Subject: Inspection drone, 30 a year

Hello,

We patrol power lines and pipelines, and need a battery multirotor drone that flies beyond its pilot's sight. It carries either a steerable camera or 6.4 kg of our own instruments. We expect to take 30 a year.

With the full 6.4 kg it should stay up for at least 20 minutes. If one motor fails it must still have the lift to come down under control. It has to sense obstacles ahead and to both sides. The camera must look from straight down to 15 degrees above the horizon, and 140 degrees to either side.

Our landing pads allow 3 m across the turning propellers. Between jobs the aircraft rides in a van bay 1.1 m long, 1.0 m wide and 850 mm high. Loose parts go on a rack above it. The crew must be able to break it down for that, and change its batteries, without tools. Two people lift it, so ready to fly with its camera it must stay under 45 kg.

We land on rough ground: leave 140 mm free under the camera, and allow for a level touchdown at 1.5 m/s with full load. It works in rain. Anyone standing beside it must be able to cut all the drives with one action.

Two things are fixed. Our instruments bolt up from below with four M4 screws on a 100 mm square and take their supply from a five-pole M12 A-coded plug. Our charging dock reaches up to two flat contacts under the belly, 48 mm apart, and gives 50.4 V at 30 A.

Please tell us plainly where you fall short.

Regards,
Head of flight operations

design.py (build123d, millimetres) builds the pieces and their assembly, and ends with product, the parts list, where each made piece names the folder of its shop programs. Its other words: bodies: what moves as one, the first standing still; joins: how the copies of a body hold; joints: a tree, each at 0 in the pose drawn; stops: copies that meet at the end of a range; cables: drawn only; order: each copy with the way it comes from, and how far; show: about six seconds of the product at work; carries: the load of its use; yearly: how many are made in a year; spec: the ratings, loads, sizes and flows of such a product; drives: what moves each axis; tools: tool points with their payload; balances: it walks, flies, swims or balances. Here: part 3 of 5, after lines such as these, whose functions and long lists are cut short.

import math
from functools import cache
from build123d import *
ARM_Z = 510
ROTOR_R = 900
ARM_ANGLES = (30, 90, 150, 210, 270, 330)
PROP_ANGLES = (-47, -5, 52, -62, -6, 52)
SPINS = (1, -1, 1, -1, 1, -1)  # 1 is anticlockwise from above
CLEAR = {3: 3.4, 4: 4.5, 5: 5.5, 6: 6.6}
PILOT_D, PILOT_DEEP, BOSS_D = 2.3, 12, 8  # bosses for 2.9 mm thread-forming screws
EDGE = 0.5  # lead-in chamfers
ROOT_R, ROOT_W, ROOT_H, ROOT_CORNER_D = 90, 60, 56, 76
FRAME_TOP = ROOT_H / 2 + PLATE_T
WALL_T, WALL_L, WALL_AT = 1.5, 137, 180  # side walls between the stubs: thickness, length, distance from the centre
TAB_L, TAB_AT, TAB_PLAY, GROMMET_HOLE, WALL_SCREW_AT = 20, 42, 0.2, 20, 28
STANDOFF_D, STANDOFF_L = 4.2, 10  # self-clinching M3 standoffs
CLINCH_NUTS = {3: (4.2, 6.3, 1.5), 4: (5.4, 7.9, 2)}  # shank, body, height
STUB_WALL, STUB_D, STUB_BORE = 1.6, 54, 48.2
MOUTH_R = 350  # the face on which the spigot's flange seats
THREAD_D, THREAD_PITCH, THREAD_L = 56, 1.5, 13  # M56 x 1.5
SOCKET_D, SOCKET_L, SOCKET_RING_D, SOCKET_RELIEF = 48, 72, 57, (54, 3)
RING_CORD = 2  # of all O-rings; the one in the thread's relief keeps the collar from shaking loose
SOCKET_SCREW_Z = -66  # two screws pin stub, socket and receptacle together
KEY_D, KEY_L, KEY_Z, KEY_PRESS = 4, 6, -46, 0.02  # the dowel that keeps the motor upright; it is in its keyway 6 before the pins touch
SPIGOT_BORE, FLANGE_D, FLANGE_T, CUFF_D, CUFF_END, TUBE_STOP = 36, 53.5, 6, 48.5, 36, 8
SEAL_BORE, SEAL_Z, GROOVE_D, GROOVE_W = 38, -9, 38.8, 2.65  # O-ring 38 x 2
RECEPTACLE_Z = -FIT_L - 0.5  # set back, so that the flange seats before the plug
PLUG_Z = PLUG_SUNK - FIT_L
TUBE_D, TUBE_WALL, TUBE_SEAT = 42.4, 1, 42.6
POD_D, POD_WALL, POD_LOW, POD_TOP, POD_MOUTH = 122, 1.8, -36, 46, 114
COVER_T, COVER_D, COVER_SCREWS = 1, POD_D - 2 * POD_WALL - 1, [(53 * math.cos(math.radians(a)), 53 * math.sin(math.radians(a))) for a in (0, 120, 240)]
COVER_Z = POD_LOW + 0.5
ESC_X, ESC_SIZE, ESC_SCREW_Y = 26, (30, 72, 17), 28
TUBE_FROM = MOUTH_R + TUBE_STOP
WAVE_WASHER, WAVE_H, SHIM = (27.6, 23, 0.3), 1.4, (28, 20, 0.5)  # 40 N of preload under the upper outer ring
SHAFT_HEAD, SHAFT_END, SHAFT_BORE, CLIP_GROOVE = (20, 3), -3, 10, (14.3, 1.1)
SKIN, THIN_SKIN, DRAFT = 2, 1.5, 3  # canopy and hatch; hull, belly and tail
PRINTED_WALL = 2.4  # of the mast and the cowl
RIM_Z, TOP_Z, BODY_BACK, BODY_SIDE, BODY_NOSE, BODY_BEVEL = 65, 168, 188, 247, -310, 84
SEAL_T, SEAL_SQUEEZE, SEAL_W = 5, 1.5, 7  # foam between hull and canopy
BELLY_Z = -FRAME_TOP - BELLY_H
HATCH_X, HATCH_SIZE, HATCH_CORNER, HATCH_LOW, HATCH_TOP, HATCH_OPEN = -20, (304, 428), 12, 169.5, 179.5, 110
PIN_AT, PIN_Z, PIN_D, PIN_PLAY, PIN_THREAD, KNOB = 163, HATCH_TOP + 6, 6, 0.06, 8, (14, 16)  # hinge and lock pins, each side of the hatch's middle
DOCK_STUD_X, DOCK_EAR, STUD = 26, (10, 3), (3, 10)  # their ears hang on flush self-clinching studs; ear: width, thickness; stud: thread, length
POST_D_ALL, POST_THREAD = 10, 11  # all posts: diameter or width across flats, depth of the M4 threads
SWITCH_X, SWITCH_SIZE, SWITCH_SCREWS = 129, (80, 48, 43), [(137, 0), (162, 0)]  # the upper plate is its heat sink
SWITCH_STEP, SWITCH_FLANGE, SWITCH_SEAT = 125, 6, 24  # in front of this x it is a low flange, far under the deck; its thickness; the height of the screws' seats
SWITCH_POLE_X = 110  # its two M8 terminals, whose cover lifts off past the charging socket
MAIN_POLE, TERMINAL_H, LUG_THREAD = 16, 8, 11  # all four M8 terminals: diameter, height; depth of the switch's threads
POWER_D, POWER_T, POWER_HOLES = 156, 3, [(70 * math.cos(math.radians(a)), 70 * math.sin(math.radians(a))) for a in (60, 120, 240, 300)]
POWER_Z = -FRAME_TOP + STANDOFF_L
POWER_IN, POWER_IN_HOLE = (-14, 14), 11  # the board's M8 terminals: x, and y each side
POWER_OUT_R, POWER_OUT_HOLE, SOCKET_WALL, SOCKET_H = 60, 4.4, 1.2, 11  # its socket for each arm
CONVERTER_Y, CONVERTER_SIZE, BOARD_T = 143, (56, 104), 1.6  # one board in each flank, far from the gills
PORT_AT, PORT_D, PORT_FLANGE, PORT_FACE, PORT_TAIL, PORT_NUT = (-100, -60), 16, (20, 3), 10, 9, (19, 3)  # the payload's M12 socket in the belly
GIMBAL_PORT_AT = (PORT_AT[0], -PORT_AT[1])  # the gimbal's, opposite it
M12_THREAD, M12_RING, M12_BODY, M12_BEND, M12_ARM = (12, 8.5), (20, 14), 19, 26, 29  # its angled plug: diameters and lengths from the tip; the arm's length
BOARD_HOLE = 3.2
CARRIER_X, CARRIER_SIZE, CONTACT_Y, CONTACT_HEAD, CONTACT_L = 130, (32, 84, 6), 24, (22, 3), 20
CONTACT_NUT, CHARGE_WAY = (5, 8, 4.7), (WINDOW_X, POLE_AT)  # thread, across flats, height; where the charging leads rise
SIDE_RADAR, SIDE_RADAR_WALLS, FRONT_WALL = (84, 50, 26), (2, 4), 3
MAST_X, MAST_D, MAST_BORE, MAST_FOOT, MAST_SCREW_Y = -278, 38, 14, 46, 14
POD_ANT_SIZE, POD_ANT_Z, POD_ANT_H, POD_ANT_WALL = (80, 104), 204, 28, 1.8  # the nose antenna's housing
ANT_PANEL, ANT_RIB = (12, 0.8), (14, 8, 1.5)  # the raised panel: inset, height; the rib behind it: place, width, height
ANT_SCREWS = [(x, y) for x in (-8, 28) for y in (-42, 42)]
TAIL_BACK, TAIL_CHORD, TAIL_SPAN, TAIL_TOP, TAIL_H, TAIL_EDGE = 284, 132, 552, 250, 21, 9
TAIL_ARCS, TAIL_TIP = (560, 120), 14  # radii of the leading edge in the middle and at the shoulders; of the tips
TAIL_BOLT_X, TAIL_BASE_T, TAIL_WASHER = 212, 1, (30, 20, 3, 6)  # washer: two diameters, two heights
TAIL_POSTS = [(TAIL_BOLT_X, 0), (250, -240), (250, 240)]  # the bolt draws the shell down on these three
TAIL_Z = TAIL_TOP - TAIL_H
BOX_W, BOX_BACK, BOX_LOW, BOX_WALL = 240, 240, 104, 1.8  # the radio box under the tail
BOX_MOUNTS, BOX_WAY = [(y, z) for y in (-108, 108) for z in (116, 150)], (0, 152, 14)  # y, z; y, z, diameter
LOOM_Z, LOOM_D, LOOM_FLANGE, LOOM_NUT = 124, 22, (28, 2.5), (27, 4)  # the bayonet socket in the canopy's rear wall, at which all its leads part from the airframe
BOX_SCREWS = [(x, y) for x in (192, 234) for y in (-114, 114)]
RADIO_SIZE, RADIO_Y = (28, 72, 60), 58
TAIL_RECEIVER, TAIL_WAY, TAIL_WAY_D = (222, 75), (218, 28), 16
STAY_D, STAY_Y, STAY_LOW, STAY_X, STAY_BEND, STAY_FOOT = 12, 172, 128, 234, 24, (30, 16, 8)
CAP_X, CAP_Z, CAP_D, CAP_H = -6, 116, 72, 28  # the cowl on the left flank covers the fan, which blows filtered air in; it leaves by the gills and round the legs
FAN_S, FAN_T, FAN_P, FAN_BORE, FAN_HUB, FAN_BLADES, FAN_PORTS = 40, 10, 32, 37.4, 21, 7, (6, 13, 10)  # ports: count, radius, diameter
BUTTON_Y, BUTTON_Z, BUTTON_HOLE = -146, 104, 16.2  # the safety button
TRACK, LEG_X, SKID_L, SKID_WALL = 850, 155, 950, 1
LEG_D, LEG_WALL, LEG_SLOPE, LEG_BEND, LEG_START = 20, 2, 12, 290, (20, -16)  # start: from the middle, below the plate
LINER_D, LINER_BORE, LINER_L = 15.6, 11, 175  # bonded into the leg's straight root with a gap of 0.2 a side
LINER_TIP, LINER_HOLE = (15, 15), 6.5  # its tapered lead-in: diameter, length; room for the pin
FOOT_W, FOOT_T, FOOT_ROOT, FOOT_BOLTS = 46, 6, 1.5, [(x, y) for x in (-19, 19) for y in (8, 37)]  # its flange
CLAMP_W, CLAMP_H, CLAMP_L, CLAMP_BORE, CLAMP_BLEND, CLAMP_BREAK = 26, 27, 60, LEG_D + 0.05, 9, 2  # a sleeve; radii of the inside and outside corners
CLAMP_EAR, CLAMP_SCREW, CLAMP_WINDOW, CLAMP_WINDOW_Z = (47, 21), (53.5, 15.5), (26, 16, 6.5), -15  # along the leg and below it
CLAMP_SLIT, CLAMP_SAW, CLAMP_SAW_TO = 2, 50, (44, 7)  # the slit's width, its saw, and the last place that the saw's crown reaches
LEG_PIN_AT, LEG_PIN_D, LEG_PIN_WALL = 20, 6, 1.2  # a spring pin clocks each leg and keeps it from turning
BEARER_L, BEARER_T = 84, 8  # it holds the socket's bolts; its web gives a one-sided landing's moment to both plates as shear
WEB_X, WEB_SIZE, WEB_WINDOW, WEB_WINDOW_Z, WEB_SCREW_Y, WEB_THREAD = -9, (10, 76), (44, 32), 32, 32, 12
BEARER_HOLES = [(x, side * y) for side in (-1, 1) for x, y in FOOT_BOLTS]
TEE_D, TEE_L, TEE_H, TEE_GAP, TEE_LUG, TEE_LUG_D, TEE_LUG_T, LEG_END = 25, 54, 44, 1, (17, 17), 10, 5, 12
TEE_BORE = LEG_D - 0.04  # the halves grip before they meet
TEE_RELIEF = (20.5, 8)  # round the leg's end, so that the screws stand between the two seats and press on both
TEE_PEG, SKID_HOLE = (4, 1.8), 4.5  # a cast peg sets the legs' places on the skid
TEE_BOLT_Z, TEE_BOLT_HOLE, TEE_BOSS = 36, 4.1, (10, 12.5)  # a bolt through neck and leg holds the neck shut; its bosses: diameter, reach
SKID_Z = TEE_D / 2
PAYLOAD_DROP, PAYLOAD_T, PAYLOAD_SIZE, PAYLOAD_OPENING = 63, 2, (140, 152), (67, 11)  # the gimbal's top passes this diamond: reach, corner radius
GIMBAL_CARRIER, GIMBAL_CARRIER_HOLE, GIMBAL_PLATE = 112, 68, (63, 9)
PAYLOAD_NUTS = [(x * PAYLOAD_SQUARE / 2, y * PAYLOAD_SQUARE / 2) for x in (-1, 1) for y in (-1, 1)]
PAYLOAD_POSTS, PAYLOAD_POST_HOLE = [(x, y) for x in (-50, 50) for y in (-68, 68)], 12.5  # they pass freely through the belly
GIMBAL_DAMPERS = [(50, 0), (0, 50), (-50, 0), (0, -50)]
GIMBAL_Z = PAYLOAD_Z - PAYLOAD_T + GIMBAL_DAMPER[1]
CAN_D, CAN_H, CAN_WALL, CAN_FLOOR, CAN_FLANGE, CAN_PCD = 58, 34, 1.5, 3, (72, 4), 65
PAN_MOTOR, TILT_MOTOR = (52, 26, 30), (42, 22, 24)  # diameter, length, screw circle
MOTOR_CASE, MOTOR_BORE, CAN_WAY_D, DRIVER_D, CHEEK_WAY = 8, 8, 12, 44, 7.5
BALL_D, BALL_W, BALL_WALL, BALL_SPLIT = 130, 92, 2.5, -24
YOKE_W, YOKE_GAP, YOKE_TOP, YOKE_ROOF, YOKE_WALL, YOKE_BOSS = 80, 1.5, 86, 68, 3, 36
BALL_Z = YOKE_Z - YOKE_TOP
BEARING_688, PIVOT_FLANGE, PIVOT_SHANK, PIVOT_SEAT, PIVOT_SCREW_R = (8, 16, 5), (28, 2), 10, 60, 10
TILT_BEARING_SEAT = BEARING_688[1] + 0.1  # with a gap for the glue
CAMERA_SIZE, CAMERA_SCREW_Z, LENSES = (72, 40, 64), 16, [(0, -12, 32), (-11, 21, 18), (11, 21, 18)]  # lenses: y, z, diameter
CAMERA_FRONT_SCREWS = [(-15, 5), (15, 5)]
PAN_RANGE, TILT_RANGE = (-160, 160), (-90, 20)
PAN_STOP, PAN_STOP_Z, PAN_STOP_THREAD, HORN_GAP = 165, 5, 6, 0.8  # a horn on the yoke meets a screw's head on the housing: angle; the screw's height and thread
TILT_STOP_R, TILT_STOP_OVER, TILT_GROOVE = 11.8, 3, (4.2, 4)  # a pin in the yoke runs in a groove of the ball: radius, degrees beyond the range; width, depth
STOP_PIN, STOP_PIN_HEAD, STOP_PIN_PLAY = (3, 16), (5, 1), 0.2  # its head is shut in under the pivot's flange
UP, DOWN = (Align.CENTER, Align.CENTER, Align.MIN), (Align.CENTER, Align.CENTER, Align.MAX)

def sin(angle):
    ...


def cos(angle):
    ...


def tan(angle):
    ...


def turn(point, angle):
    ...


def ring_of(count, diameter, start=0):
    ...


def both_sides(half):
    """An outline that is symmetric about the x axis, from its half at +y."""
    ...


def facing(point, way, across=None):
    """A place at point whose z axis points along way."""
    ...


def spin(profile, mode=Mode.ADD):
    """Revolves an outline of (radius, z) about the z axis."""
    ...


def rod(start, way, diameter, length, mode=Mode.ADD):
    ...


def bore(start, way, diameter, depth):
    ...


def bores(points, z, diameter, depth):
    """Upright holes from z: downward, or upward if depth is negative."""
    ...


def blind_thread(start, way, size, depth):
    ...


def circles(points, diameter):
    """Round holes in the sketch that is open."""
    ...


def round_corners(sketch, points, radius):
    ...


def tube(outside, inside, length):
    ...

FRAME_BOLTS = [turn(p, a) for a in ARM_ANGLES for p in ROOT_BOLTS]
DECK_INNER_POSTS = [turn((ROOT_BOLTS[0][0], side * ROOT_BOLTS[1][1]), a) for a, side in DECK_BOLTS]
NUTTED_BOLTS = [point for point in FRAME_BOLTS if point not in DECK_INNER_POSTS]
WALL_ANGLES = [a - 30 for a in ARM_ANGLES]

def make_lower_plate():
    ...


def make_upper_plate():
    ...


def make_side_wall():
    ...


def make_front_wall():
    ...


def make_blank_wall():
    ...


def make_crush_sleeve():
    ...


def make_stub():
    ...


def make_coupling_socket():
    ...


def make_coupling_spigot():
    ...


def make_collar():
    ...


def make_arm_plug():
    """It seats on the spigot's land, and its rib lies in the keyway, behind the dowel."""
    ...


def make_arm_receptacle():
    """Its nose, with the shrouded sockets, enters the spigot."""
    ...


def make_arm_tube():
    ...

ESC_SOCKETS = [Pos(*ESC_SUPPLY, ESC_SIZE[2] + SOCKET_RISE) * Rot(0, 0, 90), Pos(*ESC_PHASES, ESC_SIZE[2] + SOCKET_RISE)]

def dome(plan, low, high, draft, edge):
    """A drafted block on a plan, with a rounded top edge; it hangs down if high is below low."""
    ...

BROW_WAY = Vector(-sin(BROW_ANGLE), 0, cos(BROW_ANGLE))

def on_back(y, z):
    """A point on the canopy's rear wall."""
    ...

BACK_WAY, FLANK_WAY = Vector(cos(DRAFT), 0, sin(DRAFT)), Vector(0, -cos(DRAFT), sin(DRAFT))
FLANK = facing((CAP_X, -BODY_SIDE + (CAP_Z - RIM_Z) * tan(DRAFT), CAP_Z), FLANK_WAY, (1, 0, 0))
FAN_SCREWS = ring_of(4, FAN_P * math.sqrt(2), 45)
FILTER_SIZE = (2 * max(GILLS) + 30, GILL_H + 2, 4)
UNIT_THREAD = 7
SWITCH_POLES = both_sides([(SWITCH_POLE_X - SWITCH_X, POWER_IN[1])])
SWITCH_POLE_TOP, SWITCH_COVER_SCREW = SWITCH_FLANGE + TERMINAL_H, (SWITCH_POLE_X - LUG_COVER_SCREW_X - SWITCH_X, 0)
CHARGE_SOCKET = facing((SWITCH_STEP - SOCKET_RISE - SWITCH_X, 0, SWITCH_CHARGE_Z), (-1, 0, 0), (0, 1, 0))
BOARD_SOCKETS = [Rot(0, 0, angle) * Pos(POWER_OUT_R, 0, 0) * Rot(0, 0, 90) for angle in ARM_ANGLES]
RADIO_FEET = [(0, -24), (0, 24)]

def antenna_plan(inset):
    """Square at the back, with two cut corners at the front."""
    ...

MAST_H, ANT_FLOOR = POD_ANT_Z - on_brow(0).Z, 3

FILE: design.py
def make_antenna_mast():
    """A hollow stalk on the nose's slope, and the floor of the housing; z = 0 is that floor's underside."""
    foot = Vector(0, 0, -MAST_H)
    with BuildPart() as mast:
        with BuildSketch():
            add(antenna_plan(POD_ANT_WALL + 0.3))
        extrude(amount=ANT_FLOOR)
        spin([(0, 0), (MAST_FOOT / 2 + 6, 0), (MAST_D / 2, -12), (MAST_D / 2, 30 - MAST_H),
              (MAST_FOOT / 2, 10 - MAST_H), (MAST_FOOT / 2, -MAST_H - 30), (0, -MAST_H - 30)])
        split(bisect_by=Plane(foot, z_dir=BROW_WAY), keep=Keep.TOP)
        with Locations((0, 0, ANT_FLOOR)):
            Box(2 * MAST_FOOT, 4 * MAST_FOOT, ANT_FLOOR + MAST_H + 14, align=DOWN, mode=Mode.INTERSECT)
        hollow = MAST_D / 2 - PRINTED_WALL
        bore(foot, BROW_WAY, MAST_BORE + 7, 3)
        spin([(0, ANT_FLOOR), (hollow, ANT_FLOOR), (hollow, 32 - MAST_H), (MAST_BORE / 2 + 1, 20 - MAST_H), (MAST_BORE / 2 + 1, -MAST_H - 30), (0, -MAST_H - 30)], Mode.SUBTRACT)
        for side in (-1, 1):
            bore(foot + Vector(0, side * MAST_SCREW_Y, 0), BROW_WAY, PILOT_D, PILOT_DEEP)
        bores(ANT_SCREWS, 0, CLEAR[3], -ANT_FLOOR)
    return mast.part


def make_antenna_cap():
    with BuildPart() as cap:
        add(dome(antenna_plan(0), 0, POD_ANT_H, 2, 8))
        add(dome(antenna_plan(POD_ANT_WALL), 0, POD_ANT_H - POD_ANT_WALL, 2, 8 - POD_ANT_WALL), mode=Mode.SUBTRACT)
        for x, y in ANT_SCREWS:
            rod((x, y, ANT_FLOOR), (0, 0, 1), BOSS_D, POD_ANT_H - ANT_FLOOR - POD_ANT_WALL + 0.4)
        bores(ANT_SCREWS, ANT_FLOOR, PILOT_D, -PILOT_DEEP)
        with Locations((ANT_RIB[0], 0, POD_ANT_H - 1)):
            Box(ANT_RIB[1], POD_ANT_SIZE[1] - 22, ANT_RIB[2] + 1, align=UP)
        with BuildSketch(Plane.XY.offset(POD_ANT_H)):
            add(antenna_plan(ANT_PANEL[0]))
            split(bisect_by=Plane.YZ.offset(ANT_RIB[0] - ANT_RIB[1]), keep=Keep.BOTTOM)
        extrude(amount=ANT_PANEL[1])
    return cap.part


# ======== Tail and flank


def tail_plan(inset):
    """A half oval of three arcs in front of a straight trailing edge."""
    big, small = TAIL_ARCS
    centre = Vector(TAIL_BACK - TAIL_CHORD + big, 0)
    rise = TAIL_SPAN / 2 - small
    shoulder = centre + Vector(-math.sqrt((big - small) ** 2 - rise**2), rise)
    knee = centre + (shoulder - centre).normalized() * (big - inset)
    back = TAIL_BACK - inset
    tip = shoulder.Y + math.sqrt((small - inset) ** 2 - (back - shoulder.X) ** 2)
    with BuildSketch() as plan:
        with BuildLine():
            ThreePointArc(knee, (centre.X - big + inset, 0), (knee.X, -knee.Y))
            RadiusArc((knee.X, -knee.Y), (back, -tip), inset - small)
            Line((back, -tip), (back, tip))
            RadiusArc((back, tip), knee, inset - small)
        make_face()
        round_corners(plan, [(back, tip), (back, -tip)], TAIL_TIP - inset)
    return plan.sketch


def tail_body(inset, below=0):
    return dome(tail_plan(inset - below * tan(DRAFT)), TAIL_Z - below, TAIL_TOP - inset, DRAFT, TAIL_EDGE - inset)


def make_tail_shell():
    with BuildPart() as shell:
        add(tail_body(0))
        add(tail_body(THIN_SKIN, 1), mode=Mode.SUBTRACT)
        bores([(TAIL_BOLT_X, 0)], TAIL_TOP, CLEAR[6], THIN_SKIN)
    return shell.part


STAY_TOPS = [(STAY_X, -STAY_Y), (STAY_X, STAY_Y)]


def make_tail_base():
    """The ground plane of the satellite receiver in the tail."""
    with BuildPart() as base:
        with BuildSketch():
            add(tail_plan(THIN_SKIN + 0.5))
            circles(BOX_SCREWS, CLEAR[3])
            circles(STAY_TOPS, CLEAR[4])
            circles(TAIL_POSTS, CLEAR[6])
            circles([TAIL_WAY], TAIL_WAY_D)
        extrude(amount=TAIL_BASE_T)
    return base.part


TAIL_POST = (16, TAIL_H - THIN_SKIN - TAIL_BASE_T)


def make_tail_post():
    with BuildPart() as piece:
        Cylinder(TAIL_POST[0] / 2, TAIL_POST[1], align=UP)
        chamfer(piece.edges().filter_by(GeomType.CIRCLE), EDGE)
        bores([(0, 0)], 0, 6, -TAIL_POST[1])
    return piece.part


TAIL_WASHER_PROFILE = [(TAIL_WASHER[1] / 2 - 1, TAIL_WASHER[3]), (TAIL_WASHER[1] / 2, TAIL_WASHER[3] - 1), (TAIL_WASHER[1] / 2, TAIL_WASHER[2]),
                       (TAIL_WASHER[0] / 2, TAIL_WASHER[2] - 2), (TAIL_WASHER[0] / 2, 0)]
STAY_FOOT_PROFILE = [(STAY_FOOT[1] / 2, 0), (STAY_FOOT[0] / 2, 2 - STAY_FOOT[2]), (STAY_FOOT[0] / 2, -STAY_FOOT[2])]


def make_tail_washer():
    with BuildPart() as washer:
        spin([(CLEAR[6] / 2, TAIL_WASHER[3]), *TAIL_WASHER_PROFILE, (CLEAR[6] / 2, 0)])
    return washer.part


def make_stay_foot():
    with BuildPart() as foot:
        spin([(CLEAR[4] / 2, 0), *STAY_FOOT_PROFILE, (CLEAR[4] / 2, -STAY_FOOT[2])])
    return foot.part


STAY_START, STAY_END = on_back(0, STAY_LOW), Vector(STAY_X, 0, TAIL_Z - STAY_FOOT[2])
STAY_KNEE = STAY_START + BACK_WAY * ((STAY_X - STAY_START.X) / BACK_WAY.X)


def make_tail_stay():
    with BuildPart() as stay:
        with BuildLine() as path:
            FilletPolyline(STAY_START, STAY_KNEE, STAY_END, radius=STAY_BEND)
        with BuildSketch(Plane(STAY_START, z_dir=BACK_WAY)):
            Circle(STAY_D / 2)
        sweep(path=path.line)
        blind_thread(STAY_START, BACK_WAY, 4, POST_THREAD)
        blind_thread(STAY_END, (0, 0, -1), 4, POST_THREAD)
    return stay.part


RADIO_X = BOX_BACK - BOX_WALL - RADIO_SIZE[0] / 2 - 1
RADIO_SCREWS = [(RADIO_X, side * RADIO_Y + y) for side in (-1, 1) for _, y in RADIO_FEET]


def radio_box_body(inset):
    with BuildPart() as body:
        with BuildSketch(Plane.XY.offset(BOX_LOW + inset)), Locations((BOX_BACK - inset, 0)):
            RectangleRounded(100, BOX_W - 2 * inset, 8 - inset, align=(Align.MAX, Align.CENTER))
        extrude(amount=TAIL_Z - BOX_LOW - inset)
        split(bisect_by=Plane(on_back(0, BOX_LOW) + BACK_WAY * inset, z_dir=BACK_WAY), keep=Keep.TOP)
    return body.part


def make_radio_box():
    with BuildPart() as box:
        add(radio_box_body(0))
        add(radio_box_body(BOX_WALL), mode=Mode.SUBTRACT)
        for x, y in BOX_SCREWS:
            rod((x, y, BOX_LOW + 1), (0, 0, 1), BOSS_D + 1, TAIL_Z - BOX_LOW - 1)
        for y, z in BOX_MOUNTS:
            rod(on_back(y, z) + BACK_WAY, BACK_WAY, BOSS_D, PILOT_DEEP + 1)
            bore(on_back(y, z), BACK_WAY, PILOT_D, PILOT_DEEP)
        bores(BOX_SCREWS, TAIL_Z, PILOT_D, PILOT_DEEP)
        bores(RADIO_SCREWS, BOX_LOW, CLEAR[3], -BOX_WALL)
        bore(on_back(*BOX_WAY[:2]), BACK_WAY, BOX_WAY[2], BOX_WALL + 1)
        bore(on_back(0, LOOM_Z), BACK_WAY, LOOM_D + 1, BOX_WALL + 1)
    return box.part


def make_side_cap():
    """A round cowl; z points out of the flank, and the air enters by the slots at -y, which is down."""
    with BuildPart() as cap:
        Cylinder(CAP_D / 2, CAP_H, align=UP)
        fillet(cap.edges().group_by(Axis.Z)[-1], 4)
        Cylinder(CAP_D / 2 - PRINTED_WALL, CAP_H - PRINTED_WALL, align=UP, mode=Mode.SUBTRACT)
        with Locations((0, -CAP_D / 2, 0)), GridLocations(11, 0, 3, 1):
            Box(7, 24, CAP_H - 12, align=UP, mode=Mode.SUBTRACT)
        for x, y in FAN_SCREWS:
            rod((x, y, 0), (0, 0, 1), BOSS_D, CAP_H - 1)
        bores(FAN_SCREWS, 0, PILOT_D, -PILOT_DEEP)
    return cap.part


def make_fan_frame():
    with BuildPart() as frame:
        with BuildSketch():
            RectangleRounded(FAN_S, FAN_S, 3.4)
            Circle(FAN_BORE / 2, mode=Mode.SUBTRACT)
            circles(FAN_SCREWS, 3.5)
        extrude(amount=FAN_T)
        Cylinder(FAN_HUB / 2, 2, align=UP)
        with PolarLocations((FAN_BORE + FAN_HUB) / 4, 3, 30):
            Box((FAN_BORE - FAN_HUB) / 2 + 2, 3, 2, align=UP)
    return frame.part


def make_fan_rotor():
    with BuildPart() as rotor:
        with Locations((0, 0, 2.2)):
            Cylinder(FAN_HUB / 2, FAN_T - 2.7, align=UP)
        with PolarLocations(FAN_HUB / 2 + 3.2, FAN_BLADES), Locations((0, 0, 6)):
            Box(8.4, 8.5, 0.8, rotation=(38, 0, 0))
    return rotor.part


def make_safety_button():
    """A 16 mm panel button; its head seats on z = 0."""
    with BuildPart() as body:
        spin([(0, -26), (7, -26), (7, -15), (8, -15), (8, 0), (9, 0), (9, 1.2), (8.2, 2), (6, 2), (6, 4), (0, 4)])
        with Locations((0, 0, -26)), GridLocations(4, 0, 3, 1):
            Box(0.5, 2.8, 7, align=DOWN)
    return body.part


def make_button_nut():
    return hexagon_nut(16, 18, 3)


# ======== Landing gear: the legs and their socket have their origin under the lower plate, on the aircraft's middle plane

LEG_FROM, LEG_WAY = Vector(0, *LEG_START), Vector(0, cos(LEG_SLOPE), -sin(LEG_SLOPE))
LEG_KNEE = LEG_FROM + LEG_WAY * ((TRACK / 2 - LEG_FROM.Y) / LEG_WAY.Y)
LEG_FOOT = Vector(0, TRACK / 2, SKID_Z + LEG_END - ARM_Z + FRAME_TOP)
CLAMP = facing(LEG_FROM, LEG_WAY, (1, 0, 0))  # z along the leg, y down
LEG_PIN = (CLAMP * Pos(0, 0, LEG_PIN_AT)).position
LEG_CROSS_HOLE = LEG_FOOT + Vector(0, 0, TEE_BOLT_Z - LEG_END)


def by_leg(along, below=0):
    """y and z of a point that lies so far along the leg's root, and so far below its axis."""
    point = (CLAMP * Pos(0, below, along)).position
    return point.Y, point.Z


def both_legs(points):
    return [*points, *[(-y, z) for y, z in reversed(points)]]


PINCH_SCREWS, LEG_PINS = both_legs([by_leg(*CLAMP_SCREW)]), both_legs([by_leg(LEG_PIN_AT)])
SAW_PATH = [by_leg(along, CLAMP_SAW_TO[1] + CLAMP_SAW / 2) for along in (CLAMP_L + CLAMP_SAW / 2, CLAMP_SAW_TO[0])]


def make_leg():
    with BuildPart() as leg:
        with BuildLine() as path:
            FilletPolyline(LEG_FROM, LEG_KNEE, LEG_FOOT, radius=LEG_BEND)
        with BuildSketch(Plane(LEG_FROM, z_dir=LEG_WAY)):
            Circle(LEG_D / 2)
            Circle(LEG_D / 2 - LEG_WALL, mode=Mode.SUBTRACT)
        sweep(path=path.line)
        bore(LEG_PIN - Vector(LEG_D, 0, 0), (1, 0, 0), LEG_PIN_D, 2 * LEG_D)
        bore(LEG_CROSS_HOLE - Vector(0, LEG_D, 0), (0, 1, 0), TEE_BOLT_HOLE, 2 * LEG_D)
    return leg.part


LINER_OUTSIDE = [(LINER_D / 2, 0), (LINER_D / 2, LINER_L - LINER_TIP[1]), (LINER_TIP[0] / 2, LINER_L)]


def make_leg_liner():
    with BuildPart() as liner:
        spin([(LINER_BORE / 2, 0), *LINER_OUTSIDE, (LINER_BORE / 2, LINER_L)])
        bore((-LINER_D, 0, LEG_PIN_AT), (1, 0, 0), LINER_HOLE, 2 * LINER_D)
    return liner.part


def leg_socket_side():
    """The socket as seen along x: a flat top, a slanted sleeve each side with an ear under its mouth, and a window between the legs' ends."""
    half, top = CLAMP_H / 2, (BEARER_L / 2, 0)
    (y0, z0), (ear_from, ear_low) = by_leg(0, -half), CLAMP_EAR
    drop = (-z0 + (top[0] - y0) * tan(LEG_SLOPE)) / (1 - tan(LEG_SLOPE))  # a ramp of 45 degrees leads down to the sleeve
    hollow = [(top[0] + drop, -drop), by_leg(ear_from - ear_low + half, half), by_leg(0, half)]
    proud = [by_leg(CLAMP_L, -half), by_leg(CLAMP_L, ear_low), by_leg(ear_from, ear_low)]
    with BuildSketch() as side:
        Polygon(*reversed(both_legs([top, hollow[0], *proud, *hollow[1:]])), align=None)
        round_corners(side, both_legs(hollow), CLAMP_BLEND)
        round_corners(side, both_legs(proud), CLAMP_BREAK)
        with Locations((0, CLAMP_WINDOW_Z)):
            RectangleRounded(*CLAMP_WINDOW, mode=Mode.SUBTRACT)
    return side.sketch


@cache
def make_leg_socket():
    with BuildPart() as socket:
        with BuildSketch(Plane.XZ) as section:
            Rectangle(FOOT_W, FOOT_T, align=(Align.CENTER, Align.MAX))
            Rectangle(CLAMP_W, CLAMP_L, align=(Align.CENTER, Align.MAX))
            round_corners(section, [(-CLAMP_W / 2, -FOOT_T), (CLAMP_W / 2, -FOOT_T)], FOOT_ROOT)
        extrude(amount=2 * CLAMP_L, both=True)
        extrude(Plane.YZ * leg_socket_side(), FOOT_W, both=True, mode=Mode.INTERSECT)
        for place in (CLAMP, Rot(0, 0, 180) * CLAMP):
            with Locations(place):
                Cylinder(CLAMP_BORE / 2, CLAMP_L, align=UP, mode=Mode.SUBTRACT)
            with Locations(place * Pos(0, 0, CLAMP_L)):
                Cone(CLAMP_BORE / 2, CLAMP_BORE / 2 + EDGE, EDGE, align=DOWN, mode=Mode.SUBTRACT)
        with BuildSketch(Plane.YZ):
            for side in (-1, 1):
                start, end = (Vector(side * y, z) for y, z in SAW_PATH)
                SlotCenterPoint((start + end) / 2, end, CLAMP_SAW)
        extrude(amount=CLAMP_SLIT / 2, both=True, mode=Mode.SUBTRACT)
        bores(BEARER_HOLES, 0, CLEAR[4], FOOT_T)
        for y, z in LEG_PINS:
            bore((-CLAMP_W / 2, y, z), (1, 0, 0), LEG_PIN_D, CLAMP_W)
        for y, z in PINCH_SCREWS:
            bore((0, y, z), (-1, 0, 0), CLEAR[4], CLAMP_W / 2)
            bore((0, y, z), (1, 0, 0), 4, CLAMP_W / 2)
    return socket.part


def make_leg_bearer():
    """A foot above the leg socket, and a web up to the upper plate with a window for cables."""
    with BuildPart() as bearer:
        with BuildSketch():
            RectangleRounded(FOOT_W, BEARER_L, 5)
            circles(BEARER_HOLES, 4)
        extrude(amount=BEARER_T)
        with BuildSketch(Plane.YZ.offset(WEB_X)):
            Rectangle(WEB_SIZE[1], ROOT_H, align=(Align.CENTER, Align.MIN))
            with Locations((0, WEB_WINDOW_Z)):
                RectangleRounded(*WEB_WINDOW, 6, mode=Mode.SUBTRACT)
        extrude(amount=WEB_SIZE[0] / 2, both=True)
        for side in (-1, 1):
            blind_thread((WEB_X, side * WEB_SCREW_Y, ROOT_H), (0, 0, -1), 5, WEB_THREAD)
    return bearer.part


def tee_tubes():
    with BuildPart() as tubes:
        rod((-TEE_L / 2, 0, 0), (1, 0, 0), TEE_BORE, TEE_L)
        rod((0, 0, LEG_END), (0, 0, 1), TEE_BORE, TEE_H - LEG_END)
        rod((0, 0, LEG_END), (0, 0, 1), *TEE_RELIEF)
        bore((0, LEG_D / 2, 0), (0, -1, 0), *TEE_PEG)
    return tubes.part


def tee_blank():
    """Half of a T-joint, on the +y side of its tubes: the skid runs along x, the leg rises along z."""
    with BuildPart() as half:
        rod((-TEE_L / 2, 0, 0), (1, 0, 0), TEE_D, TEE_L)
        rod((0, 0, 0), (0, 0, 1), TEE_D - 0.4, TEE_H)
        with BuildSketch(Plane.XZ), Locations((0, TEE_LUG[1] / 2 + TEE_LUG_D / 4)):
            RectangleRounded(2 * TEE_LUG[0] + TEE_LUG_D, TEE_LUG[1] + TEE_LUG_D / 2, TEE_LUG_D / 2)
        extrude(amount=-TEE_LUG_T - TEE_GAP / 2)
        rod((0, 0, TEE_BOLT_Z), (0, 1, 0), *TEE_BOSS)
        add(tee_tubes(), mode=Mode.SUBTRACT)
        split(bisect_by=Plane((0, TEE_GAP / 2, 0), z_dir=(0, 1, 0)), keep=Keep.TOP)
    return half.part


@cache
def make_tee_half():
    with BuildPart() as half:
        add(tee_blank())
        bore((TEE_LUG[0], 0, TEE_LUG[1]), (0, 1, 0), CLEAR[3], TEE_D)
        bore((-TEE_LUG[0], 0, TEE_LUG[1]), (0, 1, 0), 3, TEE_D)
        bore((0, 0, TEE_BOLT_Z), (0, 1, 0), TEE_BOLT_HOLE, TEE_D)
    return half.part


SKID_HOLES = [(0, -LEG_D / 2, SKID_L / 2 + end * LEG_X) for end in (-1, 1)]


def make_skid():
    with BuildPart() as skid:
        add(tube(LEG_D, LEG_D - 2 * SKID_WALL, SKID_L))
        for point in SKID_HOLES:
            bore(point, (0, 1, 0), SKID_HOLE, LEG_D)
    return skid.part


def make_skid_plug():
    """Its ribs are drawn as they sit, bent back by the tube."""
    inside = LEG_D / 2 - SKID_WALL + 0.04
    with BuildPart() as plug:
        ribs = [point for k in range(4) for point in ((inside - 1.2, -1.5 - 2.4 * k), (inside, -1.5 - 2.4 * k), (inside, -2.4 - 2.4 * k), (inside - 1.2, -2.4 - 2.4 * k))]
        spin([(0, 3), (LEG_D / 2 - 1.2, 3), (LEG_D / 2, 1.8), (LEG_D / 2, 0), (inside - 1.2, 0), *ribs, (inside - 1.2, -11), (inside - 2.4, -11), (inside - 2.4, 0), (0, 0)])
    return plug.part


# ======== Camera gimbal


def diamond(reach, corner):
    with BuildSketch() as plan:
        RegularPolygon(reach, 4)
        fillet(plan.vertices(), corner)
    return plan.sketch


def make_payload_plate():
    with BuildPart() as plate:
        with BuildSketch():
            RectangleRounded(*PAYLOAD_SIZE, 24)
            add(diamond(*PAYLOAD_OPENING), mode=Mode.SUBTRACT)
            circles(PAYLOAD_NUTS, CLINCH_NUTS[4][0])
            circles(PAYLOAD_POSTS, CLEAR[4])
        extrude(amount=PAYLOAD_T)
    return plate.part


def make_gimbal_carrier():
    """The dampers stand on it. With its four screws out and the plug undone, the whole gimbal comes away downward."""
    with BuildPart() as carrier:
        with BuildSketch():
            RectangleRounded(GIMBAL_CARRIER, GIMBAL_CARRIER, 6)
            circles([(0, 0)], GIMBAL_CARRIER_HOLE)
            circles(PAYLOAD_NUTS, CLEAR[4])
            circles(GIMBAL_DAMPERS, CLEAR[3])
        extrude(amount=PAYLOAD_T)
    return carrier.part


CAN_SCREWS = ring_of(4, CAN_PCD, 45)


def make_gimbal_plate():
    with BuildPart() as plate:
        with BuildSketch():
            add(diamond(*GIMBAL_PLATE))
            circles([(0, 0)], GROMMET_HOLE)
            circles(GIMBAL_DAMPERS + CAN_SCREWS, CLEAR[3])
        extrude(amount=PAYLOAD_T)
    return plate.part


CAN_OUTSIDE = [(CAN_D / 2 - 1, -CAN_H), (CAN_D / 2, 1 - CAN_H), (CAN_D / 2, -CAN_FLANGE[1]), (CAN_FLANGE[0] / 2, -CAN_FLANGE[1]), (CAN_FLANGE[0] / 2, 0)]
CAN_LEDGE_R, CAN_LEDGE_Z = CAN_D / 2 - PAN_STOP_THREAD, PAN_STOP_Z + 3 - CAN_H  # the wall is thick round the stop screw
CAN_INSIDE = [(CAN_D / 2 - CAN_WALL, 0), (CAN_D / 2 - CAN_WALL, CAN_LEDGE_Z), (CAN_LEDGE_R, CAN_LEDGE_Z), (CAN_LEDGE_R, CAN_FLOOR - CAN_H), (CAN_WAY_D / 2, CAN_FLOOR - CAN_H)]
PAN_STOP_AT = (-CAN_D / 2, 0, PAN_STOP_Z - CAN_H)
PAN_SCREWS, TILT_SCREWS = ring_of(3, PAN_MOTOR[2], 60), ring_of(3, TILT_MOTOR[2], 30)


def make_pan_housing():
    with BuildPart() as can:
        spin([*CAN_OUTSIDE, *CAN_INSIDE, (CAN_WAY_D / 2, -CAN_H)])
        bores(CAN_SCREWS, 0, 3, CAN_FLANGE[1])
        bores(PAN_SCREWS, -CAN_H, CLEAR[3], -CAN_FLOOR)
        bore(PAN_STOP_AT, (1, 0, 0), 3, PAN_STOP_THREAD + 1)
    return can.part


def motor_case(size, screws):
    """A gimbal motor's fixed part, from its mounting face at z = 0 upward, with the post on which the bell runs."""
    with BuildPart() as case:
        Cylinder(size[0] / 2, MOTOR_CASE, align=UP)
        Cylinder(size[0] / 2 - 4, size[1] - 8, align=UP)
        bores([(0, 0)], 0, MOTOR_BORE, -size[1])
        bores(screws, 0, 3, -6)
    return case.part


def motor_bell(size, screws):
    with BuildPart() as bell:
        spin([(MOTOR_BORE / 2, size[1]), (size[0] / 2 - 1, size[1]), (size[0] / 2, size[1] - 1), (size[0] / 2, MOTOR_CASE + 0.5),
              (size[0] / 2 - 3.95, MOTOR_CASE + 0.5), (size[0] / 2 - 3.95, size[1] - 7.95), (MOTOR_BORE / 2, size[1] - 7.95)])
        bores(screws, size[1], 3, 6)
    return bell.part


def make_pan_motor_case():
    return motor_case(PAN_MOTOR, PAN_SCREWS)


def make_pan_motor_bell():
    return motor_bell(PAN_MOTOR, PAN_SCREWS)


def make_tilt_motor_case():
    return motor_case(TILT_MOTOR, TILT_SCREWS)


def make_tilt_motor_bell():
    return motor_bell(TILT_MOTOR, TILT_SCREWS)


def make_gimbal_driver():
    with BuildPart() as driver:
        Cylinder(DRIVER_D / 2, BOARD_T, align=UP)
        with Locations((0, 0, BOARD_T)), PolarLocations(13, 3):
            Box(8, 8, 2, align=UP)
        bores([(0, 0)], 0, MOTOR_BORE, -BOARD_T)
        bores(PAN_SCREWS, 0, BOARD_HOLE, -BOARD_T)
    return driver.part


# The yoke and the ball have their origin at the ball's centre.
CHEEK = BALL_W / 2 + YOKE_GAP
TILT_CASE = facing((0, CHEEK, 0), (0, -1, 0), (1, 0, 0))
TILT_FACE = CHEEK - TILT_MOTOR[1]
TILT_POINTS = [(TILT_CASE * Pos(*p)).position for p in TILT_SCREWS]
PIVOT_SCREWS = [(-PIVOT_SCREW_R, 0), (PIVOT_SCREW_R, 0)]
TILT_SEAT = CHEEK + 5  # where the heads of the tilt motor's screws bear
STOP_PIN_SEAT = PIVOT_SEAT - STOP_PIN_HEAD[1] - STOP_PIN_PLAY


def yoke_body(inset):
    radius = BALL_D / 2 - inset
    with BuildPart() as body:
        with BuildSketch(Plane.XZ) as section:
            with BuildLine():
                RadiusArc((0, -radius), (radius, 0), -radius)
                Polyline((radius, 0), (radius - 2, YOKE_TOP - inset), (0, YOKE_TOP - inset), (0, -radius))
            make_face()
            round_corners(section, [(radius - 2, YOKE_TOP - inset)], 24 - inset)
        revolve(axis=Axis.Z)
        Box(YOKE_W - 2 * inset, 2 * BALL_D, 3 * BALL_D, mode=Mode.INTERSECT)
    return body.part


def horn_plan():
    """At either stop, one of its flanks lies along the stop screw's head."""
    angle, head = 180 - PAN_STOP, CAP_HEADS[3][0] / 2
    with BuildSketch() as plan:
        Polygon(*both_sides([(x, x * tan(angle) - head / cos(angle)) for x in (YOKE_W / 2, CAN_D / 2 + HORN_GAP)]), align=None)
    return plan.sketch


def make_yoke():
    """A hollow fork whose cheeks round off the ball."""
    with BuildPart() as yoke:
        add(yoke_body(0))
        add(yoke_body(YOKE_WALL), mode=Mode.SUBTRACT)
        for side in (-1, 1):
            rod((0, side * CHEEK, 0), (0, side, 0), YOKE_BOSS, BALL_D / 2 - CHEEK)
        add(yoke_body(0), mode=Mode.INTERSECT)
        with Locations((0, 0, YOKE_ROOF)):
            Box(2 * YOKE_W, 2 * CHEEK, 2 * BALL_D, align=DOWN, mode=Mode.SUBTRACT)
        with BuildSketch(Plane.XZ):  # blunts the cheeks' lower edges
            Rectangle(2 * YOKE_W, BALL_D, align=(Align.CENTER, Align.MAX))
            Circle(YOKE_W / 2 + 2, mode=Mode.SUBTRACT)
        extrude(amount=BALL_D, both=True, mode=Mode.SUBTRACT)
        bores([(x, -y) for x, y in PAN_SCREWS], YOKE_TOP, CLEAR[3], YOKE_WALL)
        bores([(0, 0)], YOKE_TOP, CAN_WAY_D, YOKE_WALL)
        for point in TILT_POINTS:
            bore(point, (0, 1, 0), CLEAR[3], BALL_D)
            bore((point.X, TILT_SEAT, point.Z), (0, 1, 0), 6.5, BALL_D)
        bore((0, CHEEK, 0), (0, 1, 0), MOTOR_BORE + 2, 12)
        bore((0, CHEEK + CHEEK_WAY, 0), (0, 0, 1), 8, YOKE_BOSS / 2 + 1)  # the cable's way up the cheek
        bore((0, -CHEEK, 0), (0, -1, 0), PIVOT_SHANK + 0.2, BALL_D)
        bore((0, -PIVOT_SEAT, 0), (0, -1, 0), PIVOT_FLANGE[0] + 0.6, BALL_D)
        for x, z in PIVOT_SCREWS:
            bore((x, -PIVOT_SEAT, z), (0, 1, 0), PILOT_D, PILOT_DEEP)
        bore((0, -PIVOT_SEAT, TILT_STOP_R), (0, 1, 0), CLEAR[3], PIVOT_SEAT - CHEEK)
        bore((0, -STOP_PIN_SEAT, TILT_STOP_R), (0, -1, 0), STOP_PIN_HEAD[0] + 0.6, BALL_D)
        with BuildSketch(Plane.XY.offset(YOKE_TOP - YOKE_WALL / 2)):
            add(horn_plan())
        extrude(amount=YOKE_WALL / 2 + PAN_MOTOR[1] + CAN_H + CAN_LEDGE_Z)
    return yoke.part


PIVOT_L = PIVOT_SEAT - BALL_W / 2  # from its flange to the bearing
PIVOT_PROFILE = [(BEARING_688[0] / 2 - EDGE, PIVOT_L + 6), (BEARING_688[0] / 2, PIVOT_L + 6 - EDGE), (BEARING_688[0] / 2, PIVOT_L), (PIVOT_SHANK / 2, PIVOT_L),
                 (PIVOT_SHANK / 2, 0), (PIVOT_FLANGE[0] / 2, 0), (PIVOT_FLANGE[0] / 2, -PIVOT_FLANGE[1])]


def make_tilt_pivot():
    with BuildPart() as pivot:
        spin([(0, PIVOT_L + 6), *PIVOT_PROFILE, (0, -PIVOT_FLANGE[1])])
        bores(PIVOT_SCREWS, 0, CLEAR[3], PIVOT_FLANGE[1])
    return pivot.part


def ball_body(inset):
    with BuildPart() as body:
        Sphere(BALL_D / 2 - inset, rotation=(90, 0, 0))
        Box(2 * BALL_D, BALL_W - 2 * inset, 2 * BALL_D, mode=Mode.INTERSECT)
    return body.part


CAMERA_HALF = CAMERA_SIZE[0] / 2
CAMERA_BACK_SCREWS = [(0, -CAMERA_SCREW_Z), (0, CAMERA_SCREW_Z)]
CAMERA_SEAT = CAMERA_HALF + 6  # where the heads of the camera's screws bear, front and back
CAMERA_SCREWS = ((1, CAMERA_BACK_SCREWS), (-1, CAMERA_FRONT_SCREWS))
BULKHEAD_T = 3


def ball_shell(way, screws):
    """The part of the ball in front of (way -1) or behind (way 1) its seam, with bosses that reach in to the camera."""
    with BuildPart() as shell:
        add(ball_body(0))
        add(ball_body(BALL_WALL), mode=Mode.SUBTRACT)
        split(bisect_by=Plane((BALL_SPLIT, 0, 0), z_dir=(way, 0, 0)), keep=Keep.TOP)
        for y, z in screws:
            rod((way * CAMERA_HALF, y, z), (way, 0, 0), BOSS_D + 2, BALL_D / 2 - CAMERA_HALF)
        add(ball_body(0), mode=Mode.INTERSECT)
        for y, z in screws:
            bore((way * CAMERA_HALF, y, z), (way, 0, 0), CLEAR[3], BALL_D)
            bore((way * CAMERA_SEAT, y, z), (way, 0, 0), 6.5, BALL_D)
    return shell.part


def make_ball_back():
    well = TILT_MOTOR[0] + 1.5
    with BuildPart() as ball:
        add(ball_shell(1, CAMERA_BACK_SCREWS))
        rod((0, BALL_W / 2 - 1, 0), (0, -1, 0), well + 6, BALL_W / 2 - 1 - TILT_FACE + BULKHEAD_T)
        split(bisect_by=Plane.YZ.offset(BALL_SPLIT), keep=Keep.TOP)
        bore((0, BALL_W / 2, 0), (0, -1, 0), well, BALL_W / 2 - TILT_FACE)
        bore((0, TILT_FACE, 0), (0, -1, 0), MOTOR_BORE + 2, BULKHEAD_T)
        rod((0, 1 - BALL_W / 2, 0), (0, 1, 0), BEARING_688[1] + 16, BEARING_688[2] + 1)
        bore((0, -BALL_W / 2, 0), (0, 1, 0), TILT_BEARING_SEAT, BEARING_688[2])
        bore((0, -BALL_W / 2, 0), (0, 1, 0), BEARING_688[1] - 3, BEARING_688[2] + 2)
        for point in TILT_POINTS:
            bore((point.X, TILT_FACE, point.Z), (0, -1, 0), CLEAR[3], BALL_W)
        with BuildSketch(Plane.XZ.offset(BALL_W / 2)):
            with BuildLine(mode=Mode.PRIVATE):
                way = CenterArc((0, 0), TILT_STOP_R, 90 + TILT_RANGE[0] - TILT_STOP_OVER, TILT_RANGE[1] - TILT_RANGE[0] + 2 * TILT_STOP_OVER)
            SlotArc(way, TILT_GROOVE[0])
        extrude(amount=-TILT_GROOVE[1], mode=Mode.SUBTRACT)
    return ball.part


def make_ball_front():
    with BuildPart() as ball:
        add(ball_shell(-1, CAMERA_FRONT_SCREWS))
        for y, z, diameter in LENSES:
            bore((-CAMERA_HALF, y, z), (-1, 0, 0), diameter + 0.6, BALL_D)
    return ball.part


def make_camera():
    """Zoom, wide and infrared cameras in one block; their sealed lenses fill the ball's windows."""
    with BuildPart() as camera:
        Box(*CAMERA_SIZE)
        for y, z, diameter in LENSES:
            rod((-CAMERA_HALF, y, z), (-1, 0, 0), diameter, BALL_D / 2 - CAMERA_HALF)
        Sphere(BALL_D / 2 - 1, mode=Mode.INTERSECT)
        for way, screws in CAMERA_SCREWS:
            for y, z in screws:
                bore((way * CAMERA_HALF, y, z), (-way, 0, 0), 3, UNIT_THREAD + 1)
    return camera.part


# ======== Standard parts, to their standards' sizes

CAP_HEADS = {3: (5.5, 3, 2.5), 4: (7, 4, 3)}  # ISO 4762: diameter, height, key
BUTTON_HEADS = {3: (5.7, 1.65, 2), 4: (7.6, 2.2, 2.5), 5: (9.5, 2.75, 3), 6: (10.5, 3.3, 4), 8: (14, 4.4, 5)}  # ISO 7380


def key_socket(z, across, depth):
    with BuildSketch(Plane.XY.offset(z)) as hexagon:
        RegularPolygon(across / 2, 6, major_radius=False)
    extrude(hexagon.sketch, -depth, mode=Mode.SUBTRACT)


@cache
def cap_screw(size, length):
    head, high, key = CAP_HEADS[size]
    with BuildPart() as screw:
        spin([(0, -length), (0.39 * size, -length), (size / 2, 0.12 * size - length), (size / 2, 0), (head / 2, 0), (head / 2, 0.9 * high), (0.45 * head, high), (0, high)])
        key_socket(high, key, 0.55 * high)
    return screw.part


@cache
def button_screw(size, length):
    head, high, key = BUTTON_HEADS[size]
    with BuildPart() as screw:
        spin([(0, -length), (0.39 * size, -length), (size / 2, 0.12 * size - length), (size / 2, 0), (head / 2, 0), (head / 2, 0.15 * high),
              (0.44 * head, 0.45 * high), (0.34 * head, 0.8 * high), (0.22 * head, high), (0, high)])
        key_socket(high, key, 0.6 * high)
    return screw.part


@cache
def tapping_screw(length):
    with BuildPart() as screw:
        spin([(0, -length), (0.3, -length), (1.45, 2.3 - length), (1.45, 0), (2.75, 0), (2.75, 1.4), (1.8, 2.4), (0, 2.4)])
        with Locations((0, 0, 2.4)), PolarLocations(0, 2, 0, 180):
            Box(3, 0.7, 1.2, align=DOWN, mode=Mode.SUBTRACT)
    return screw.part


def hexagon_nut(size, across, high, collar=0):
    with BuildPart() as nut:
        with BuildSketch():
            RegularPolygon(across / 2, 6, major_radius=False)
        extrude(amount=high)
        if collar:
            Cylinder(0.45 * across, high + collar, align=UP)
        bores([(0, 0)], 0, size, -high - collar)
    return nut.part


def make_standoff():
    return tube(STANDOFF_D, 3, STANDOFF_L)

def make_stud():
    size, length = STUD
    with BuildPart() as stud:
        spin([(0, 0), (size / 2, 0), (size / 2, length - 0.12 * size), (0.39 * size, length), (0, length)])
    return stud.part


def make_spring_pin():
    """Its slot lies toward the leg's end, out of the way of the load."""
    with BuildPart() as pin:
        Cylinder(LEG_PIN_D / 2, CLAMP_W)
        chamfer(pin.edges().filter_by(GeomType.CIRCLE), EDGE)
        Cylinder(LEG_PIN_D / 2 - LEG_PIN_WALL, CLAMP_W, mode=Mode.SUBTRACT)
        Box(LEG_PIN_D, EDGE, CLAMP_W, align=(Align.MAX, Align.CENTER, Align.CENTER), mode=Mode.SUBTRACT)
    return pin.part


def clinch_nut(size):
    shank, body, high = CLINCH_NUTS[size]
    with BuildPart() as nut:
        spin([(size / 2, -0.9), (shank / 2, -0.9), (shank / 2, 0), (body / 2, 0), (body / 2, high), (size / 2, high)])
    return nut.part


@cache
def make_wave_washer():
    """Three waves, as they sit at their working height."""
    outside, inside, thick = WAVE_WASHER
    rise = (WAVE_H - thick) / 2
    rims = [Edge.make_spline([(*turn((diameter / 2, 0), a), rise + rise * cos(3 * a)) for a in range(0, 360, 10)], periodic=True) for diameter in (inside, outside)]
    with BuildPart() as washer:
        extrude(Face.make_surface_from_curves(*rims), amount=thick, dir=(0, 0, 1))
    return washer.part


MAIN_PALM, MAIN_BARREL, MAIN_END = (16, 2.4, 8.4), (10.6, 8.2, 15), 31  # palm: width, thickness, hole; barrel: outside, bore, length


@cache
def make_main_lug():
    (wide, thick, hole), (outside, inside, length) = MAIN_PALM, MAIN_BARREL
    with BuildPart() as lug:
        with BuildSketch():
            Circle(wide / 2)
            Rectangle(wide / 2, wide, align=(Align.MIN, Align.CENTER))
            circles([(0, 0)], hole)
        extrude(amount=thick)
        for x, section in ((wide / 2, (wide, thick)), (MAIN_END - length, (outside, outside))):
            with BuildSketch(Plane.YZ.offset(x)):
                Rectangle(*section, align=(Align.CENTER, Align.MIN))
        loft()
        rod((MAIN_END, 0, outside / 2), (-1, 0, 0), outside - 0.1, length)
        bore((MAIN_END, 0, outside / 2), (-1, 0, 0), inside, length)
    return lug.part


LUG_RING, LUG_T, LUG_BARREL, LUG_SLEEVE = (9.5, 5.3), 1, (7.5, 5.6, 6.2), (8.3, 6.7, 13.5)  # barrel and sleeve: start, diameter, length
LUG_AXIS = LUG_BARREL[1] / 2


def make_ring_terminal():
    start, diameter, length = LUG_BARREL
    with BuildPart() as terminal:
        with BuildSketch():
            Circle(LUG_RING[0] / 2)
            Rectangle(start + 0.6, 0.85 * diameter, align=(Align.MIN, Align.CENTER))
            circles([(0, 0)], LUG_RING[1])
        extrude(amount=LUG_T)
        with Locations(facing((start, 0, LUG_AXIS), (1, 0, 0))):
            add(tube(diameter, diameter - 2 * LUG_T, length))
    return terminal.part


def make_terminal_sleeve():
    start, diameter, length = LUG_SLEEVE
    with BuildPart() as sleeve:
        rod((start, 0, LUG_AXIS), (1, 0, 0), diameter, length)
        bore((start, 0, LUG_AXIS), (1, 0, 0), LUG_BARREL[1] + 0.06, length)
    return sleeve.part


def make_key_dowel():
    with BuildPart() as dowel:
        Cylinder(KEY_D / 2, KEY_L, align=UP)
        chamfer(dowel.edges().filter_by(GeomType.CIRCLE), 0.4)
    return dowel.part


def make_stop_pin():
    """ISO 2341 A; z = 0 is the underside of its head."""
    (size, length), (head, high) = STOP_PIN, STOP_PIN_HEAD
    with BuildPart() as pin:
        spin([(0, -length), (size / 2 - EDGE, -length), (size / 2, 1 - length), (size / 2, 0), (head / 2, 0), (head / 2, high - EDGE), (head / 2 - EDGE, high), (0, high)])
    return pin.part


def grommet(sheet):
    bore_r, hole_r, rim_r = 7.5, GROMMET_HOLE / 2, 12.5
    with BuildPart() as ring:
        spin([(bore_r, -2), (rim_r, -2), (rim_r, 0), (hole_r, 0), (hole_r, sheet), (rim_r, sheet), (rim_r, sheet + 2), (bore_r, sheet + 2)])
    return ring.part


@cache
def o_ring(inside_d):
    with BuildPart() as ring:
        Torus((inside_d + RING_CORD) / 2, RING_CORD / 2)
    return ring.part


def make_blind_rivet():
    grip = (CUFF_D - TUBE_D) / 2 + TUBE_WALL + 0.1
    with BuildPart() as rivet:
        spin([(1, 1.3), (2.1, 1.05), (3.35, 0.45), (3.35, 0), (1.6, 0), (1.6, -grip), (2.3, -grip - 0.4), (2.3, -grip - 1.6), (1.7, -grip - 3.2), (1, -grip - 3.2)])
    return rivet.part


def bearing_inner(size):
    return tube(size[0] + 0.325 * (size[1] - size[0]), size[0], size[2])


def bearing_outer(size):
    return tube(size[1], size[0] + 0.34 * (size[1] - size[0]), size[2])


def make_circlip():
    """DIN 471 15 x 1, as it sits in its groove."""
    inner = CLIP_GROOVE[0] / 2
    with BuildPart() as ring:
        with BuildSketch():
            with Locations((0, 0.44)):
                Circle(inner + 1.76)
            with Locations((-3.35, -0.6 * inner), (3.35, -0.6 * inner)):
                Rectangle(3.4, inner + 3.6, align=(Align.CENTER, Align.MAX))
            Circle(inner + 3.6, mode=Mode.INTERSECT)
            Circle(inner, mode=Mode.SUBTRACT)
            Rectangle(3.3, 2 * inner, align=(Align.CENTER, Align.MAX), mode=Mode.SUBTRACT)
            circles([(-3.35, -8.4), (3.35, -8.4)], 1.7)
        extrude(amount=1)
    return ring.part


# ======== Where the pieces stand

BODY, FLIP = Pos(0, 0, ARM_Z), Rot(180, 0, 0)
ARMS = [BODY * Rot(0, 0, angle) for angle in ARM_ANGLES]
COUPLINGS = [arm * facing((MOUTH_R, 0, 0), (1, 0, 0), (0, 0, 1)) for arm in ARMS]
# A clockwise arm and its socket have the key on the other side, so an arm of the wrong hand goes in only upside down
TWISTS = [0 if way > 0 else 180 for way in SPINS]
KEYED = [coupling * Rot(0, 0, twist) for coupling, twist in zip(COUPLINGS, TWISTS)]
PODS = [arm * Pos(ROTOR_R, 0, 0) for arm in ARMS]
CONTROLLERS = [pod * Pos(ESC_X, 0, COVER_Z + COVER_T) for pod in PODS]
MOTORS = [pod * Pos(0, 0, POD_TOP) for pod in PODS]
ROTORS = [Pos(motor.position) * Rot(0, 0, angle) for motor, angle in zip(MOTORS, PROP_ANGLES)]
WALLS = [BODY * Rot(0, 0, angle) * facing((WALL_AT - WALL_T / 2, 0, 0), (1, 0, 0), (0, 1, 0)) for angle in WALL_ANGLES]
BLANK_WALLS = [k for k in range(len(WALLS)) if k != FRONT_WALL and k not in SIDE_RADAR_WALLS]
SWITCH, BOARD = BODY * Pos(SWITCH_X, 0, FRAME_TOP), BODY * Pos(0, 0, POWER_Z + POWER_T)
LUG_COVERS = [BOARD * Pos(POWER_IN[0], 0, 0), SWITCH * Pos(SWITCH_POLE_X - SWITCH_X, 0, SWITCH_FLANGE) * Rot(0, 0, 180)]
MAIN_LUGS = [*[BOARD * Pos(x, y, TERMINAL_H) for x, y in both_sides([POWER_IN])], *[SWITCH * Pos(x, y, SWITCH_POLE_TOP) * Rot(0, 0, 180) for x, y in SWITCH_POLES]]
POWER_PLUGS = [*[case * ESC_SOCKETS[0] for case in CONTROLLERS], *[BOARD * socket * Pos(0, 0, SOCKET_H) for socket in BOARD_SOCKETS], SWITCH * CHARGE_SOCKET]
BELLY_FLOOR = BELLY_Z + THIN_SKIN
PORT, GIMBAL_PORT = (BODY * Pos(*at, BELLY_FLOOR) * FLIP for at in (PORT_AT, GIMBAL_PORT_AT))
GIMBAL_PLUG = GIMBAL_PORT * Pos(0, 0, PORT_FACE - M12_THREAD[1]) * Rot(0, 0, 45)  # its arm points inboard, clear of the rangefinder's beam
LOOM_SOCKET = BODY * facing(on_back(0, LOOM_Z) - BACK_WAY * SKIN, -BACK_WAY, (0, -1, 0))
LOOM_PLUG = LOOM_SOCKET * Pos(0, 0, LOOM_FLANGE[1] + EDGE)
CORNERS = [(end, side) for end in (-1, 1) for side in (-1, 1)]
LEGS = [BODY * Pos(end * LEG_X, 0, -FRAME_TOP) * Rot(0, 0, 90 - 90 * side) for end, side in CORNERS]
SOCKETS = [BODY * Pos(end * LEG_X, 0, -FRAME_TOP) * Rot(0, 0, 90 - 90 * end) for end in (-1, 1)]  # the pinch screws' heads face the middle
TEES = [Pos(end * LEG_X, side * TRACK / 2, SKID_Z) * Rot(0, 0, angle) for end, side in CORNERS for angle in (0, 180)]
OUTER_TEES = [TEES[2 * k + (side < 0)] for k, (_, side) in enumerate(CORNERS)]
HINGE, LOCK = BODY * Pos(HATCH_X - PIN_AT, 0, PIN_Z), BODY * Pos(HATCH_X + PIN_AT, 0, PIN_Z) * Rot(0, 0, 180)
MAST = BODY * Pos(MAST_X, 0, POD_ANT_Z)
FAN = BODY * FLANK * Pos(0, 0, -SKIN) * FLIP
BUTTON = BODY * facing(on_back(BUTTON_Y, BUTTON_Z), BACK_WAY)
FILTER_WAY = Vector(cos(DRAFT), 0, -sin(DRAFT))
FILTER_RISE = SEAL_SQUEEZE + 0.5 + FILTER_SIZE[1] / 2
FILTER = BODY * facing(Vector(BODY_NOSE + FILTER_RISE * tan(DRAFT), 0, RIM_Z + FILTER_RISE) + FILTER_WAY * SKIN, FILTER_WAY, (0, 1, 0))
LUG_Z = BELLY_FLOOR + CONTACT_NUT[2]
LUGS = [BODY * facing((CARRIER_X, side * CONTACT_Y, LUG_Z), (0, 0, 1), (CHARGE_WAY[0] - CARRIER_X, side * (CHARGE_WAY[1] - CONTACT_Y), 0)) for side in (-1, 1)]
CAN, BALL = BODY * Pos(0, 0, GIMBAL_Z), BODY * Pos(0, 0, BALL_Z)
PAN_CASE = CAN * Pos(0, 0, -CAN_H) * FLIP
PAN_DRIVER, TILT_DRIVER = CAN * Pos(0, 0, CAN_FLOOR - CAN_H), BALL * Pos(0, 0, YOKE_TOP - YOKE_WALL) * FLIP
PIVOT = BALL * facing((0, -PIVOT_SEAT, 0), (0, 1, 0), (1, 0, 0))


def above(points, z, base=BODY):
    """Places whose z points up: screws that go in from above."""
    return [base * Pos(x, y, z) for x, y in points]


def below(points, z, base=BODY):
    return [place * FLIP for place in above(points, z, base)]


def inside(point, way):
    """The place of a screw that goes through the canopy's wall from within."""
    return BODY * facing(point - way * SKIN, -way)


def across(place, radius):
    """Two places on opposite sides of a round piece."""
    return [place * facing((0, side * radius, 0), (0, side, 0)) for side in (-1, 1)]


if __name__ == "__main__":
    assembly = Compound(children=[
        BODY * Pos(0, 0, -FRAME_TOP) * make_lower_plate(),  # Lower plate-1
        BODY * Pos(0, 0, ROOT_H / 2) * make_upper_plate(),  # Upper plate-1
        *[WALLS[k] * make_side_wall() for k in SIDE_RADAR_WALLS],  # Side wall
        WALLS[FRONT_WALL] * make_front_wall(),  # Front wall-1
        *[WALLS[k] * make_blank_wall() for k in BLANK_WALLS],  # Blank wall
        WALLS[FRONT_WALL] * grommet(WALL_T),  # Wall grommet-1
        *[arm * Pos(ROOT_R, 0, 0) * make_stub() for arm in ARMS],  # Stub
        *[place * make_crush_sleeve() for place in above(FRAME_BOLTS, -ROOT_H / 2)],  # Crush sleeve
        *[place * cap_screw(4, 70) for place in above(NUTTED_BOLTS, FRAME_TOP) + below(DECK_INNER_POSTS, -FRAME_TOP)],  # Frame bolt
        *[place * hexagon_nut(4, 7, 3.2, 1.8) for place in below(NUTTED_BOLTS, -FRAME_TOP)],  # Frame nut
        *[place * make_coupling_socket() for place in KEYED],  # Coupling socket
        *[place * Pos(0, 0, -THREAD_L - SOCKET_RELIEF[1] / 2) * o_ring(SOCKET_RELIEF[0]) for place in COUPLINGS],  # Collar ring
        *[place * facing((0, SOCKET_D / 2, KEY_Z), (0, -1, 0)) * make_key_dowel() for place in KEYED],  # Key dowel
        *[place * Pos(0, 0, RECEPTACLE_Z) * make_arm_receptacle() for place in KEYED],  # Arm receptacle
        *[place * button_screw(3, 8) for coupling in COUPLINGS for place in across(coupling * Pos(0, 0, SOCKET_SCREW_Z), STUB_D / 2)],  # Socket screw

        *[place * make_coupling_spigot() for place in KEYED],  # Coupling spigot
        *[place * Pos(0, 0, SEAL_Z) * o_ring(SEAL_BORE) for place in COUPLINGS],  # O-ring
        *[place * Pos(0, 0, PLUG_Z) * make_arm_plug() for place in KEYED],  # Arm plug
        *[place * make_collar() for place in COUPLINGS],  # Collar
        *[arm * Pos(TUBE_FROM, 0, 0) * make_arm_tube() for arm in ARMS],  # Arm tube
